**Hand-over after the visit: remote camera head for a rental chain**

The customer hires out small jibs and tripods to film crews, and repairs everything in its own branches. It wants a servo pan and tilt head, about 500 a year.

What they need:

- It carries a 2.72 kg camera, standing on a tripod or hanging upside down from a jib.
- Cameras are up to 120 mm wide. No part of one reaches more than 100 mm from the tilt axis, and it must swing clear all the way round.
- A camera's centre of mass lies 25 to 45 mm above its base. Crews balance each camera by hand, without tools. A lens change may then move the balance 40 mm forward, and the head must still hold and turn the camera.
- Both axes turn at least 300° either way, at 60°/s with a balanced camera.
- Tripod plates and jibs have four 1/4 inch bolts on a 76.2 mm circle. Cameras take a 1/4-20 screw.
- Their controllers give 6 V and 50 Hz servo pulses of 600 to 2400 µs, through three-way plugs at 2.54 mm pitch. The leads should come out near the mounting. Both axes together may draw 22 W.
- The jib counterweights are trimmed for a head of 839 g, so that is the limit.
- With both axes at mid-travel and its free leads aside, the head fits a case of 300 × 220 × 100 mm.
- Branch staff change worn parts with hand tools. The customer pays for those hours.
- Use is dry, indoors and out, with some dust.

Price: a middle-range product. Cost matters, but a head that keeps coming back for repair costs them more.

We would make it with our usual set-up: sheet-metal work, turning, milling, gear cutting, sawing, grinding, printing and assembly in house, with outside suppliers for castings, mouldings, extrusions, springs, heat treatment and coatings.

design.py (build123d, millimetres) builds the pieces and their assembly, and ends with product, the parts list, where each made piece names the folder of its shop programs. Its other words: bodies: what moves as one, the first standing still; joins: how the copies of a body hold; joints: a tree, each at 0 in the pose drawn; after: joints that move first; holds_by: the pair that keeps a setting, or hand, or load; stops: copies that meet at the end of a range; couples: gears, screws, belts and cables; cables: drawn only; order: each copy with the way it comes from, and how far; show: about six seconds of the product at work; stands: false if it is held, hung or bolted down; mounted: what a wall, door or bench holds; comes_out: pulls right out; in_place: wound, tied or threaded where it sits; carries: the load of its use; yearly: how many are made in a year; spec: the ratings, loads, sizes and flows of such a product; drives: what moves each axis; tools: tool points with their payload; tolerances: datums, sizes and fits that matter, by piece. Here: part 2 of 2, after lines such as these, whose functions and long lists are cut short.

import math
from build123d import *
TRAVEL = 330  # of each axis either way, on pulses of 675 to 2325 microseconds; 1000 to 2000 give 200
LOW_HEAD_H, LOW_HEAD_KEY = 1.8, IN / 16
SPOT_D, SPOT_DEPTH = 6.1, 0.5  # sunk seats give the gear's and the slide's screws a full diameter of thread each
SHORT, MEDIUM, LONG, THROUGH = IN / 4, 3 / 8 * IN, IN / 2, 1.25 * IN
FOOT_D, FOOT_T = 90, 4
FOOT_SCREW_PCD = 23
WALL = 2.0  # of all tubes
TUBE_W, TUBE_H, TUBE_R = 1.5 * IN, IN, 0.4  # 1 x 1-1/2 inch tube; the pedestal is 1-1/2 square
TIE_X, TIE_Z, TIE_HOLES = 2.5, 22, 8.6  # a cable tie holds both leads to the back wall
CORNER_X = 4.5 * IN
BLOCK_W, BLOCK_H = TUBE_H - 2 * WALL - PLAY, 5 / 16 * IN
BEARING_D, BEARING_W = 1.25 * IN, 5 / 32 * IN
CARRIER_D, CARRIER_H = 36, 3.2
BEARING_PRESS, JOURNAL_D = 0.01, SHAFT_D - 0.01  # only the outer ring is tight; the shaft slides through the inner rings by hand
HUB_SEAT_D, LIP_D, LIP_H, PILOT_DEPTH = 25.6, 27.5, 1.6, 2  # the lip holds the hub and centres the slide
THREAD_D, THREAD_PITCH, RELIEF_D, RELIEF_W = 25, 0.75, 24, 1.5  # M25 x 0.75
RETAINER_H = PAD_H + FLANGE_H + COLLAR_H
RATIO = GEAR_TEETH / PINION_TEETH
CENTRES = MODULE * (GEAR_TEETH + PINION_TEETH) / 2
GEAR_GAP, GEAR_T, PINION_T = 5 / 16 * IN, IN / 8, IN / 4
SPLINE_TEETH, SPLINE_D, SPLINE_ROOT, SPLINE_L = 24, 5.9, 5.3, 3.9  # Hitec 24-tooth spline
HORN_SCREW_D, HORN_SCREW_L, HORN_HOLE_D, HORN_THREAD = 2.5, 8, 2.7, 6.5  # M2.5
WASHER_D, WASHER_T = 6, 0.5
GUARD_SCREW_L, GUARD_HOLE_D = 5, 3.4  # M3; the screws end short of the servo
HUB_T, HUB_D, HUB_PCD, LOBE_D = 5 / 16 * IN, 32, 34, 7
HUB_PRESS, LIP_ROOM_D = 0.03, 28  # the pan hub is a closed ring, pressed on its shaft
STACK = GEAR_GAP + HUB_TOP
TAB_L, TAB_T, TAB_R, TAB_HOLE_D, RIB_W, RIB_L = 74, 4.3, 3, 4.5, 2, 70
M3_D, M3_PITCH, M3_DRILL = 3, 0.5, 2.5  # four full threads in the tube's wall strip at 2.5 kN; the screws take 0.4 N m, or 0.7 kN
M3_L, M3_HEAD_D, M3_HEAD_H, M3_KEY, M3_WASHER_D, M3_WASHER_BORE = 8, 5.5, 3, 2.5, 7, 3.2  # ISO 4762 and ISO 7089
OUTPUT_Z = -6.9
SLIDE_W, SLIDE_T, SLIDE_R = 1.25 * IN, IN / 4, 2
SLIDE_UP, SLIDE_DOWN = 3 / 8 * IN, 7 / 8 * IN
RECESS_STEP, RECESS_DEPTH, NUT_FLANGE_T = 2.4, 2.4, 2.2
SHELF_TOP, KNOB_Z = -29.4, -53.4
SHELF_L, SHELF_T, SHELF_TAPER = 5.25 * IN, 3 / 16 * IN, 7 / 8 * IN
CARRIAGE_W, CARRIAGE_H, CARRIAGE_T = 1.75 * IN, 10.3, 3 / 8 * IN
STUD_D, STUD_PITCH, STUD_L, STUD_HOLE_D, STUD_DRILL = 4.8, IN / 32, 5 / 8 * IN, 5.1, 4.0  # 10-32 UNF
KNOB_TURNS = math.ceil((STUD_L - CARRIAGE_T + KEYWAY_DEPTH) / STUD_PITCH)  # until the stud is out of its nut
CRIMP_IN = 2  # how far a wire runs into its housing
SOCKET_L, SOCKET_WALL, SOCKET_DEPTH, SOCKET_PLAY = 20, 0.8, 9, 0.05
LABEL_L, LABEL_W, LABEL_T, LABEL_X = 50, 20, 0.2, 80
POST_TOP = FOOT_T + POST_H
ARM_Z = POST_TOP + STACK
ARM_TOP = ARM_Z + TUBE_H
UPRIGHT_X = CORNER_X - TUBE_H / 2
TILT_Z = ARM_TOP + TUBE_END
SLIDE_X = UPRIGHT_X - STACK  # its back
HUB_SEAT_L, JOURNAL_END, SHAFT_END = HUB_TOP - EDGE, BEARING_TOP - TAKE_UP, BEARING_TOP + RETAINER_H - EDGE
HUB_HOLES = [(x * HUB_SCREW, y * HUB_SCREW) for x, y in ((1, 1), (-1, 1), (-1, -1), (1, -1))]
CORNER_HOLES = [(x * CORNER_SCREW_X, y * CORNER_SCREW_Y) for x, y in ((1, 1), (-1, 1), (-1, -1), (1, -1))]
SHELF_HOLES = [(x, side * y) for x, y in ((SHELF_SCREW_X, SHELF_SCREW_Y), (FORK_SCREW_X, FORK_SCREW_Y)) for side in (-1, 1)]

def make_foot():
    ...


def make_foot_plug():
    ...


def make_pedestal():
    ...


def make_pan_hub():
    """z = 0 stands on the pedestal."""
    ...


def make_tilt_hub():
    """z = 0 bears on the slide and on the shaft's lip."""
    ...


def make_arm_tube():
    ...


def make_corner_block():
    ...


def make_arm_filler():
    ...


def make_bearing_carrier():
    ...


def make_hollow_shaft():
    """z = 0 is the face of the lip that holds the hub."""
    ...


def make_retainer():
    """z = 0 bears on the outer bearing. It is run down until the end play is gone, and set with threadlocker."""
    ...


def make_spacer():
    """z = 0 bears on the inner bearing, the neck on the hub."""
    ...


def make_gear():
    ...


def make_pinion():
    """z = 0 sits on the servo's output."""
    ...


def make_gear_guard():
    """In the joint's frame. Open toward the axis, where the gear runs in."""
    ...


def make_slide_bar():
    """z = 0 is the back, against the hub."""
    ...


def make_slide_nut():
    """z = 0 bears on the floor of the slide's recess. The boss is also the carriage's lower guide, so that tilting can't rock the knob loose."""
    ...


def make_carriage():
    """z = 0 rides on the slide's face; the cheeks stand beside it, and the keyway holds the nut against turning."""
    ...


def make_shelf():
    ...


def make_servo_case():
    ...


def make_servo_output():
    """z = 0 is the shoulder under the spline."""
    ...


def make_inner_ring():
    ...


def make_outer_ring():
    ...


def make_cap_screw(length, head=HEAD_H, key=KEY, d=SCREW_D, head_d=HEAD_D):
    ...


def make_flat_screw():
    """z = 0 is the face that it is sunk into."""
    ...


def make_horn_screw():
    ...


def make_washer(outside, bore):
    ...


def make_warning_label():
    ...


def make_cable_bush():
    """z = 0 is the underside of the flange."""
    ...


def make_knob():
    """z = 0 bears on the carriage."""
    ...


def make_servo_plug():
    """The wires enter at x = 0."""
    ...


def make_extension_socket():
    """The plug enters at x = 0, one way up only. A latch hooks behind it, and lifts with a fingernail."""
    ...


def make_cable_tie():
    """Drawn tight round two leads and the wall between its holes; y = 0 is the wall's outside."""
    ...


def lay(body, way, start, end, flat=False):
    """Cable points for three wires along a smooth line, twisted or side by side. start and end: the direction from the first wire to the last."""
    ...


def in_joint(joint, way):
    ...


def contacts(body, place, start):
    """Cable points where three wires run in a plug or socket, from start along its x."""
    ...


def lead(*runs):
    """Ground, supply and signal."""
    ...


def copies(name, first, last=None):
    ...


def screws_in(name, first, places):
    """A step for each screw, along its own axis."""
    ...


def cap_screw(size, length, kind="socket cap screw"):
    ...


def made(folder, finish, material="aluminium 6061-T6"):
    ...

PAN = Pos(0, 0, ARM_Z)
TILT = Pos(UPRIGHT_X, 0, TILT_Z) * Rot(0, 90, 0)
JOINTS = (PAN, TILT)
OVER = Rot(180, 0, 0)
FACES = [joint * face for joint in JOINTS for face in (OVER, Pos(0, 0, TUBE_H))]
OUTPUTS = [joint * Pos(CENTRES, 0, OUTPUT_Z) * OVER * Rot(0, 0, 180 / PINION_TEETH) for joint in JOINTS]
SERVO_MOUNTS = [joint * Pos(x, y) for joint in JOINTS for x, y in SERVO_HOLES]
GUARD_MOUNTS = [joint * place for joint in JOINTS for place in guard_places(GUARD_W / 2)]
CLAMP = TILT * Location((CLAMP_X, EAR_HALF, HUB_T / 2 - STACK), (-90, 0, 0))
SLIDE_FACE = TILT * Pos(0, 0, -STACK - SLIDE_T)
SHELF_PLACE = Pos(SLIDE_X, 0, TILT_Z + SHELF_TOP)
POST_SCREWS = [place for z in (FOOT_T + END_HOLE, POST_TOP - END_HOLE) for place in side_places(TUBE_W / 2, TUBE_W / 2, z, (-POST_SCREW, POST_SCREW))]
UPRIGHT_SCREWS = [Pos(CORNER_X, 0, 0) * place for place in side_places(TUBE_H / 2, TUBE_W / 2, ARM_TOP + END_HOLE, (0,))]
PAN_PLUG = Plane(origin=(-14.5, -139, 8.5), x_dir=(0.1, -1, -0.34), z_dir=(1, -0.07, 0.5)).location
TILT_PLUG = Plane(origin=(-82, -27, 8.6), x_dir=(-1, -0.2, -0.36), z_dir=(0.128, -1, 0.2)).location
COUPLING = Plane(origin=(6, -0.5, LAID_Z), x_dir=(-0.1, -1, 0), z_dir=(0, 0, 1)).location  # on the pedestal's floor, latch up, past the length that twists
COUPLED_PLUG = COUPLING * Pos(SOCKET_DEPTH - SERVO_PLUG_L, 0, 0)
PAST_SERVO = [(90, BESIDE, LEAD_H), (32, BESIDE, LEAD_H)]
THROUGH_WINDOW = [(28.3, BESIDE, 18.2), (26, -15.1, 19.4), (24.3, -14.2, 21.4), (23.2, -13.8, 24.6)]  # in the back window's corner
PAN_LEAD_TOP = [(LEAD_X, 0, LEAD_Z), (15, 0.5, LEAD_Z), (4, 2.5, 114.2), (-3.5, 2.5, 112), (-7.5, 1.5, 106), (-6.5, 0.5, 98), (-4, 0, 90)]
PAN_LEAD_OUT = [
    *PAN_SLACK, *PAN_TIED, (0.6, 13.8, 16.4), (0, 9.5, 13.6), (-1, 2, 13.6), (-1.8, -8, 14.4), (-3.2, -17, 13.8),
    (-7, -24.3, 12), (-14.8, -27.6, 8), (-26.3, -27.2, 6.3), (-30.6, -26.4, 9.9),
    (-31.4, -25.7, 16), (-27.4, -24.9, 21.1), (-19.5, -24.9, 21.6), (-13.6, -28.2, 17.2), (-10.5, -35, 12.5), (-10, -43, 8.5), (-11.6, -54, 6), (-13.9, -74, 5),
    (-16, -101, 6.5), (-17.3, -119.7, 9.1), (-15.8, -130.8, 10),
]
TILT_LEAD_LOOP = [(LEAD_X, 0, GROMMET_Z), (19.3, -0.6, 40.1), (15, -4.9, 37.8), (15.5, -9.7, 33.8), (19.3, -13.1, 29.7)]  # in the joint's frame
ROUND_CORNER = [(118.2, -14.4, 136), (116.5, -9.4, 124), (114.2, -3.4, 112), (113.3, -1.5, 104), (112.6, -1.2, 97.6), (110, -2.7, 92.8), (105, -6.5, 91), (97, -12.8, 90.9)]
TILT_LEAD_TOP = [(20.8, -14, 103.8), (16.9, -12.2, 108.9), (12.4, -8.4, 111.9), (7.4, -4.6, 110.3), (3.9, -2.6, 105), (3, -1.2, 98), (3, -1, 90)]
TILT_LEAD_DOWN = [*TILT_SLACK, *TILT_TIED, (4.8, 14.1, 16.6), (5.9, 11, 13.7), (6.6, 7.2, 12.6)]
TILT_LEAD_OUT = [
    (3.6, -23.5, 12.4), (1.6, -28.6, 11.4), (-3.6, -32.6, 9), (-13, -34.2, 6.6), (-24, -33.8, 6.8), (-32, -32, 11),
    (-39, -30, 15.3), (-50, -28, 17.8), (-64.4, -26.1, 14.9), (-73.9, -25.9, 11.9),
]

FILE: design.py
if __name__ == "__main__":
    tube, carrier, shaft, spacer, gear, pinion = make_arm_tube(), make_bearing_carrier(), make_hollow_shaft(), make_spacer(), make_gear(), make_pinion()
    retainer = make_retainer()
    case, output, inner, outer, servo_plug = make_servo_case(), make_servo_output(), make_inner_ring(), make_outer_ring(), make_servo_plug()
    short, medium, long, through = (make_cap_screw(length) for length in (SHORT, MEDIUM, LONG, THROUGH))
    low, flat, horn_screw, washer = make_cap_screw(SHORT, LOW_HEAD_H, LOW_HEAD_KEY), make_flat_screw(), make_horn_screw(), make_washer(WASHER_D, HORN_HOLE_D)
    servo_screw, servo_washer = make_cap_screw(M3_L, M3_HEAD_H, M3_KEY, M3_D, M3_HEAD_D), make_washer(M3_WASHER_D, M3_WASHER_BORE)
    guard, guard_screw = make_gear_guard(), make_cap_screw(GUARD_SCREW_L, M3_HEAD_H, M3_KEY, M3_D, M3_HEAD_D)
    assembly = Compound(children=[
        Pos(0, 0, 0) * make_foot(),  # Foot-1
        Pos(0, 0, FOOT_T) * make_foot_plug(),  # Foot plug-1
        Pos(0, 0, FOOT_T) * make_pedestal(),  # Pedestal-1
        Pos(0, 0, POST_TOP) * make_pan_hub(),  # Pan hub-1
        *[joint * tube for joint in JOINTS],  # Arm tube
        Pos(CORNER_X, 0, ARM_TOP) * make_corner_block(),  # Corner block-1
        Pos(CORNER_X, 0, ARM_TOP + BLOCK_H) * make_cable_bush(),  # Cable bush-1
        Pos(CORNER_X, 0, ARM_Z + WALL) * make_arm_filler(),  # Arm filler-1
        *[face * carrier for face in FACES],  # Bearing carrier
        *[face * Pos(0, 0, CARRIER_H - BEARING_W) * outer for face in FACES],  # Outer ring
        *[face * Pos(0, 0, CARRIER_H - BEARING_W) * inner for face in FACES],  # Inner ring
        *[joint * Pos(0, 0, -STACK) * shaft for joint in JOINTS],  # Hollow shaft
        *[joint * Pos(0, 0, TUBE_H + CARRIER_H) * retainer for joint in JOINTS],  # Retainer
        *[joint * OVER * Pos(0, 0, CARRIER_H) * spacer for joint in JOINTS],  # Spacer
        *[joint * Pos(0, 0, -GEAR_GAP - GEAR_T) * gear for joint in JOINTS],  # Gear
        *[joint * case for joint in JOINTS],  # Servo case
        *[place * output for place in OUTPUTS],  # Servo output
        *[place * pinion for place in OUTPUTS],  # Pinion
        *[place * Pos(0, 0, PINION_T) * washer for place in OUTPUTS],  # Pinion washer
        *[place * Pos(0, 0, PINION_T + WASHER_T) * horn_screw for place in OUTPUTS],  # Pinion screw
        *[joint * guard for joint in JOINTS],  # Gear guard
        *[place * guard_screw for place in GUARD_MOUNTS],  # Guard screw
        TILT * Location((LABEL_X, -TUBE_W / 2, TUBE_H / 2), (90, 0, 0)) * make_warning_label(),  # Warning label-1
        TILT * Pos(0, 0, -STACK) * make_tilt_hub(),  # Tilt hub-1
        TILT * Pos(0, 0, -STACK) * make_slide_bar(),  # Slide bar-1
        SLIDE_FACE * Pos(SHELF_T - SHELF_TOP, 0, 0) * make_carriage(),  # Carriage-1
        SLIDE_FACE * Pos(-KNOB_Z, 0, SLIDE_T - RECESS_DEPTH) * OVER * make_slide_nut(),  # Slide nut-1
        SLIDE_FACE * Pos(-KNOB_Z, 0, -CARRIAGE_T) * OVER * make_knob(),  # Knob-1
        SHELF_PLACE * make_shelf(),  # Shelf-1
        *[OVER * place * flat for place in PolarLocations(FOOT_SCREW_PCD / 2, 4)],  # Foot screw
        *[place * short for place in POST_SCREWS + UPRIGHT_SCREWS],  # Side screw
        *[place * Pos(0, 0, WALL + TAB_T) * servo_washer for place in SERVO_MOUNTS],  # Servo washer
        *[place * Pos(0, 0, WALL + TAB_T + WASHER_T) * servo_screw for place in SERVO_MOUNTS],  # Servo screw
        *[joint * Pos(x, y, -GEAR_GAP - SPOT_DEPTH) * low for joint in JOINTS for x, y in HUB_HOLES],  # Gear screw
        CLAMP * long,  # Clamp screw-1
        *[PAN * Pos(CORNER_X + x, y, 0) * OVER * through for x, y in CORNER_HOLES],  # Corner screw
        *[SLIDE_FACE * Pos(x, y, SPOT_DEPTH) * OVER * medium for x, y in HUB_HOLES],  # Slide screw
        *[SHELF_PLACE * Pos(x, y, 0) * long for x, y in SHELF_HOLES],  # Shelf screw
        *[place * servo_plug for place in (PAN_PLUG, TILT_PLUG, COUPLED_PLUG)],  # Servo plug
        COUPLING * make_extension_socket(),  # Extension socket-1
        Pos(TIE_X, TUBE_W / 2, TIE_Z) * make_cable_tie(),  # Cable tie-1
    ])

BLACK, BRIGHT = "#2c3037 anodised", "aluminium"  # dyed black; bare
SERVO = "Hitec HS-785HB sail winch servo 4.8-6 V, 1.29 N m, 1.8 A at stall"
BEARING = "thin-section ball bearing 1 x 1-1/4 x 5/32 in, shielded, ABEC-5"
UP, DOWN, LEFT, RIGHT, FRONT, BACK = [0, 0, 1], [0, 0, -1], [-1, 0, 0], [1, 0, 0], [0, -1, 0], [0, 1, 0]


def tube_steps(n, back, front):
    """Carriers and bearings of tube n. Each bearing is pressed in by its outer ring."""
    return [
        {"put": copies("Arm tube", n)},
        *[
            {"put": names, "from": way, "travel": 15}
            for k, way in ((2 * n - 1, front), (2 * n, back))
            for names in (copies("Bearing carrier", k), copies("Outer ring", k) + copies("Inner ring", k))
        ],
    ]


def servo_steps(n, back, front):
    """Servo n goes in beside the tilt lead. It is centred before its pinion is fitted; its screws can be reached later, to set the mesh."""
    return [
        {"put": copies("Servo case", n) + copies("Servo output", n), "from": back, "travel": 50},
        *[{"put": copies(name, 4 * n - 3, 4 * n), "from": back, "travel": 60} for name in ("Servo washer", "Servo screw")],
        *[{"put": copies(name, n), "from": front, "travel": 15} for name in ("Pinion", "Pinion washer", "Pinion screw")],
        {"put": copies("Gear guard", n), "from": front, "travel": 35},
        *screws_in("Guard screw", 2 * n - 1, GUARD_MOUNTS[2 * n - 2:2 * n]),
    ]


def shaft_steps(n, hub, back, front, clamp=()):
    """The bare hub is fixed on shaft n, against the lip, before anything is screwed to it. The whole then slides into the bearings."""
    return [
        {"group": f"spindle {n}", "steps": [
            {"put": copies(hub, 1)},
            {"put": copies("Hollow shaft", n), "from": front, "travel": 65},
            *[{"put": [screw], "from": BACK, "travel": 40} for screw in clamp],
            {"put": copies("Gear", n), "from": back, "travel": 50},
            {"put": copies("Gear screw", 4 * n - 3, 4 * n), "from": back, "travel": 55},
            {"put": copies("Spacer", n), "from": back, "travel": 50},
        ]},
        {"put": [f"@spindle {n}"], "from": front, "travel": 50},
        {"put": copies("Retainer", n), "from": back, "travel": 15},
    ]


def retainer_thread(male, start, end):
    return {"threads": [{"male": male, "d": THREAD_D, "pitch": THREAD_PITCH, "from": [0, 0, start], "to": [0, 0, end]}]}


product = {
    "name": "Servo pan and tilt head",
    "yearly": 500,
    "pieces": {
        "Foot": made("foot", BLACK),
        "Foot plug": made("foot_plug", BLACK),
        "Pedestal": made("pedestal", BLACK),
        "Pan hub": made("pan_hub", BRIGHT),
        "Arm tube": made("arm_tube", BLACK),
        "Corner block": made("corner_block", BRIGHT),
        "Arm filler": made("arm_filler", BRIGHT),
        "Bearing carrier": made("bearing_carrier", BLACK),
        "Hollow shaft": made("hollow_shaft", BRIGHT) | retainer_thread(True, SHAFT_END, JOURNAL_END + RELIEF_W),
        "Retainer": made("retainer", BRIGHT) | retainer_thread(False, 0, RETAINER_H),
        "Spacer": made("spacer", BRIGHT),
        "Gear": made("gear", BLACK, "aluminium 7075-T6"),
        "Pinion": made("pinion", "brass", "brass C360"),
        "Tilt hub": made("tilt_hub", BRIGHT),
        "Slide bar": made("slide_bar", BLACK),
        "Carriage": made("carriage", BLACK),
        "Slide nut": made("slide_nut", "blackened steel", "free-cutting steel 11SMnPb30"),
        "Shelf": made("shelf", BLACK),
        "Gear guard": made("gear_guard", "black plastic", "PA12"),
        "Servo case": {"bought": SERVO, "finish": "#38393c plastic", "material": "PA6-GF30", "grams": 107},
        "Servo output": {
            "bought": SERVO, "finish": "black plastic", "material": "PA6-GF30", "grams": 3,
            "threads": [{"male": False, "d": HORN_SCREW_D, "pitch": 0.45, "from": [0, 0, SPLINE_L], "to": [0, 0, SPLINE_L - HORN_THREAD]}],
        },
        "Outer ring": {"bought": BEARING, "finish": "steel", "material": "bearing steel 100Cr6", "grams": 4},
        "Inner ring": {"bought": BEARING, "finish": "steel", "material": "bearing steel 100Cr6", "grams": 2.5},
        "Knob": {
            "bought": "clamping knob 27 mm with steel stud 10-32 UNF x 5/8 in", "finish": "#38393c plastic", "grams": 11,
            "threads": [{"male": True, "d": STUD_D, "pitch": STUD_PITCH, "from": [0, 0, 0], "to": [0, 0, -STUD_L]}],
        },
        "Pinion screw": {"bought": "ISO7380 M2.5x8", "finish": "blackened steel"},
        "Pinion washer": {"bought": "ISO7089 M2.5", "finish": "blackened steel"},
        "Foot screw": cap_screw("3/8", MEDIUM, "countersunk socket screw"),
        "Side screw": cap_screw("1/4", SHORT),
        "Servo washer": {"bought": "ISO7089 M3", "finish": "blackened steel"},
        "Servo screw": {"bought": "ISO4762 M3x8", "finish": "blackened steel"},  # with threadlocker
        "Guard screw": {"bought": "ISO4762 M3x5", "finish": "blackened steel"},  # with threadlocker
        "Warning label": {"bought": "printed self-adhesive label 50 x 20 mm: keep out of the camera's swing, hold the camera before switching off", "finish": "#f2cf1d plastic", "grams": 0.3},
        "Gear screw": cap_screw("1/4", SHORT, "low-head socket cap screw"),
        "Clamp screw": cap_screw("1/2", LONG),
        "Corner screw": cap_screw("1-1/4", THROUGH),
        "Slide screw": cap_screw("3/8", MEDIUM),
        "Shelf screw": cap_screw("1/2", LONG),
        "Cable bush": {"bought": "flanged plastic bush 3/8 x 15/32 x 1/2 in", "finish": "black plastic", "material": "PA6", "grams": 0.8},
        "Servo plug": {"bought": "plug connector for servo leads, 3 contacts at 2.54 mm, 6 V 3 A", "finish": "#38393c plastic", "material": "PA6", "grams": 0.5},
        "Extension socket": {"bought": "socket connector with latch for servo leads, 3 pins at 2.54 mm, 6 V 3 A", "finish": "#38393c plastic", "material": "PA6", "grams": 0.8},
        "Cable tie": {"bought": "cable tie 2.5 x 100 mm", "finish": "black plastic", "material": "PA6", "grams": 0.2},
    },
    "bodies": {
        "base": ["Foot-1"],
        "yoke": [
            *copies("Arm tube", 1, 2), "Corner block-1", *copies("Bearing carrier", 1, 4), *copies("Outer ring", 1, 4), *copies("Servo case", 1, 2),
            *copies("Servo washer", 1, 8), *copies("Servo screw", 1, 8), *copies("Side screw", 17, 20),
            "Arm filler-1", *copies("Corner screw", 1, 4), "Cable bush-1",
            *copies("Gear guard", 1, 2), *copies("Guard screw", 1, 4), "Warning label-1",
        ],
        "pan pinion": ["Servo output-1", "Pinion-1", "Pinion washer-1", "Pinion screw-1"],
        "tilt pinion": ["Servo output-2", "Pinion-2", "Pinion washer-2", "Pinion screw-2"],
        "cradle": [
            "Hollow shaft-2", "Retainer-2", *copies("Inner ring", 3, 4), "Spacer-2", "Gear-2", "Tilt hub-1", "Slide bar-1",
            *copies("Gear screw", 5, 8), "Clamp screw-1", *copies("Slide screw", 1, 4),
        ],
        "shelf": ["Shelf-1", "Carriage-1", "Slide nut-1", *copies("Shelf screw", 1, 4)],
        "knob": ["Knob-1"],
    },
    "joins": [
        *[[f"Bearing carrier-{k}", f"Arm tube-{(k + 1) // 2}", "glue"] for k in range(1, 5)],
        *[[f"Outer ring-{k}", f"Bearing carrier-{k}", "press"] for k in range(1, 5)],
        ["Cable bush-1", "Corner block-1", "press"],
        ["Pan hub-1", "Hollow shaft-1", "press"],
        ["Tilt hub-1", "Hollow shaft-2", "clamp"],
        ["Servo plug-3", "Extension socket-1", "snap"],
        ["Cable tie-1", "Pedestal-1", "tie"],
        ["Warning label-1", "Arm tube-2", "glue"],
    ],
    "joints": [
        {"name": "pan", "type": "hinge", "on": "base", "moves": "yoke", "at": [0, 0, ARM_Z + TUBE_H / 2], "axis": UP, "range": [-TRAVEL, TRAVEL]},
        {"name": "tilt", "type": "hinge", "on": "yoke", "moves": "cradle", "at": [CORNER_X, 0, TILT_Z], "axis": RIGHT, "range": [-TRAVEL, TRAVEL]},
        {"name": "pan servo", "type": "hinge", "on": "yoke", "moves": "pan pinion", "at": [CENTRES, 0, ARM_Z + OUTPUT_Z], "axis": UP},
        {"name": "tilt servo", "type": "hinge", "on": "yoke", "moves": "tilt pinion", "at": [UPRIGHT_X + OUTPUT_Z, 0, TILT_Z - CENTRES], "axis": RIGHT},
        {
            "name": "balance", "type": "slide", "on": "cradle", "moves": "shelf", "at": [SLIDE_X - SLIDE_T, 0, TILT_Z + KNOB_Z], "axis": UP,
            "range": [-SLIDE_DOWN, SLIDE_UP], "after": {"knob": 180}, "holds_by": ["Knob-1", "Carriage-1"],
        },
        {"name": "knob", "type": "screw", "on": "shelf", "moves": "knob", "at": [SLIDE_X, 0, TILT_Z + KNOB_Z], "axis": LEFT, "pitch": STUD_PITCH, "range": [0, 360 * KNOB_TURNS], "comes_out": True},
    ],
    "stops": [
        {"joint": "balance", "at": SLIDE_UP, "between": ["Slide nut-1", "Slide bar-1"]},
        {"joint": "balance", "at": -SLIDE_DOWN, "between": ["Slide nut-1", "Slide bar-1"]},
    ],
    "couples": [
        {"follows": "pan servo", "drive": "pan", "ratio": RATIO, "between": ["Pinion-1", "Gear-1"]},
        {"follows": "tilt servo", "drive": "tilt", "ratio": -RATIO, "between": ["Pinion-2", "Gear-2"]},
    ],
    # Peak is the servo's stall torque at 6 V through the spur pair; a third of it is taken as the lasting torque. A guard covers each mesh; the rest of the gears runs open.
    "drives": [
        {"joint": "pan", "by": ["Servo case-1", "Servo output-1"], "rated": 1.6, "peak": 4.9, "speed": 68},
        {"joint": "tilt", "by": ["Servo case-2", "Servo output-2"], "rated": 1.6, "peak": 4.9, "speed": 68},
    ],
    "tools": [{"on": "Shelf-1", "at": [0, 0, TILT_Z + SHELF_TOP], "payload_kg": 2.72}],
    # Supply: one rail, 4.8 to 6 V and 4 A, from the user's servo controller through the two plugs; switching it off stops both drives.
    # Pan servo (motor, potentiometer and driver board inside, 1.8 A at stall): its own lead, down the pan shaft to Servo plug-1.
    # Tilt servo (the same): its own lead, 400 long, through upright, arm and pan shaft to Servo plug-3 in the pedestal, then the extension to Servo plug-2.
    # Both leads twist in the pan shaft and in a slack bow below it. The cable tie ends that length and takes any pull from outside; the latched coupling lies beyond it, at rest.
    # Black is ground, red the supply, yellow the 50 Hz pulse; 22 AWG wires and 3 A contacts. There is no brake, fan or other sensor.
    "cables": [
        *lead(lay("yoke", PAN_LEAD_TOP, UP, RIGHT), lay("base", PAN_LEAD_OUT, RIGHT, Plane(PAN_PLUG).y_dir), contacts("base", PAN_PLUG, 0)),
        *lead(
            lay("yoke", in_joint(TILT, TILT_LEAD_LOOP), LEFT, DOWN),
            lay("yoke", in_joint(TILT, THROUGH_WINDOW[::-1]), DOWN, RIGHT, flat=True),
            lay("yoke", in_joint(TILT, PAST_SERVO[::-1]), RIGHT, RIGHT, flat=True),
            lay("yoke", ROUND_CORNER, RIGHT, UP),
            lay("yoke", in_joint(PAN, PAST_SERVO), UP, UP, flat=True),
            lay("yoke", in_joint(PAN, THROUGH_WINDOW), UP, RIGHT, flat=True),
            lay("yoke", TILT_LEAD_TOP, RIGHT, RIGHT),
            lay("base", TILT_LEAD_DOWN, RIGHT, Plane(COUPLING).y_dir),
            contacts("base", COUPLED_PLUG, 0),
        ),
        *lead(contacts("base", COUPLING, SOCKET_L - CRIMP_IN), lay("base", TILT_LEAD_OUT, Plane(COUPLING).y_dir, Plane(TILT_PLUG).y_dir), contacts("base", TILT_PLUG, 0)),
    ],
    "order": [
        {"group": "foot", "steps": [
            {"put": ["Foot plug-1"]},
            {"put": ["Foot-1"], "from": DOWN, "travel": 15},
            {"put": copies("Foot screw", 1, 4), "from": DOWN, "travel": 20},
        ]},
        {"put": ["@foot"]},
        {"put": ["Pedestal-1"], "from": UP, "travel": 15},
        *screws_in("Side screw", 1, POST_SCREWS[:8]),
        {"group": "corner", "steps": [{"put": ["Corner block-1"]}, {"put": ["Cable bush-1"], "from": UP, "travel": 15}]},
        {"group": "upright", "steps": [
            *tube_steps(2, RIGHT, LEFT),
            {"put": ["@corner"], "from": DOWN, "travel": 15},
            *screws_in("Side screw", 17, UPRIGHT_SCREWS),
            *shaft_steps(2, "Tilt hub", RIGHT, LEFT, ["Clamp screw-1"]),
            *servo_steps(2, RIGHT, LEFT),
            {"put": ["Warning label-1"], "from": FRONT, "travel": 15},
        ]},
        {"group": "yoke", "steps": [
            *tube_steps(1, UP, DOWN),
            *shaft_steps(1, "Pan hub", UP, DOWN),
            {"put": ["Arm filler-1"], "from": RIGHT, "travel": 35},
            {"put": ["@upright"], "from": UP, "travel": 30},
            {"put": copies("Corner screw", 1, 4), "from": DOWN, "travel": 40},
            *servo_steps(1, UP, DOWN),
        ]},
        {"put": ["@yoke"], "from": UP, "travel": 30},
        *screws_in("Side screw", 9, POST_SCREWS[8:]),
        {"group": "shelf", "steps": [
            {"put": ["Carriage-1"]},
            {"put": ["Shelf-1"], "from": UP, "travel": 15},
            {"put": copies("Shelf screw", 1, 4), "from": UP, "travel": 20},
            {"put": ["Slide bar-1"], "from": RIGHT, "travel": 15},
            {"put": ["Slide nut-1"], "from": RIGHT, "travel": 15},
            {"put": ["Knob-1"], "from": LEFT, "travel": 25},
        ]},
        {"put": ["@shelf"], "from": LEFT, "travel": 20},
        {"put": copies("Slide screw", 1, 4), "from": LEFT, "travel": 20},
        # The plugs come crimped on the leads. Both servos' leads are fed down the pan shaft and out of the window, where the extension is plugged on.
        {"group": "coupling", "steps": [{"put": ["Extension socket-1"]}, {"put": ["Servo plug-3"], "from": list(-Plane(COUPLING).x_dir), "travel": 20}]},
        {"put": ["@coupling"], "from": FRONT, "travel": 40},
        {"put": copies("Servo plug", 1, 2), "from": UP, "travel": 20},
        {"put": ["Cable tie-1"], "in_place": "tied"},
    ],
    "show": [
        {"move": {"pan": -45, "tilt": 45}, "seconds": 0.8},
        {"move": {"pan": 130, "tilt": -130}, "seconds": 2.7},
        {"move": {"pan": 305, "tilt": 0}, "seconds": 2.7},
    ],
    "tolerances": {
        # The pressed bores are drawn with their interference, so their bands lie about the size.
        "Bearing carrier": {"features": [{"at": [(BEARING_D - BEARING_PRESS) / 2, 0, CARRIER_H - BEARING_W / 2], "size": "JS6"}]},
        "Pan hub": {"features": [{"at": [(HUB_SEAT_D - HUB_PRESS) / 2, 0, HUB_T / 2], "size": "JS7"}]},
    },
    "carries": [{"on": ["Shelf-1"], "newtons": 27}],
    "stands": False,  # the yoke overhangs the foot, which is bolted to a tripod plate or a jib
    "mounted": ["Foot-1"],
    "spec": {"grams": 839, "volts": 6, "watts": 22, "mates": [["Foot-1", "PCD 76.2"]]},
}
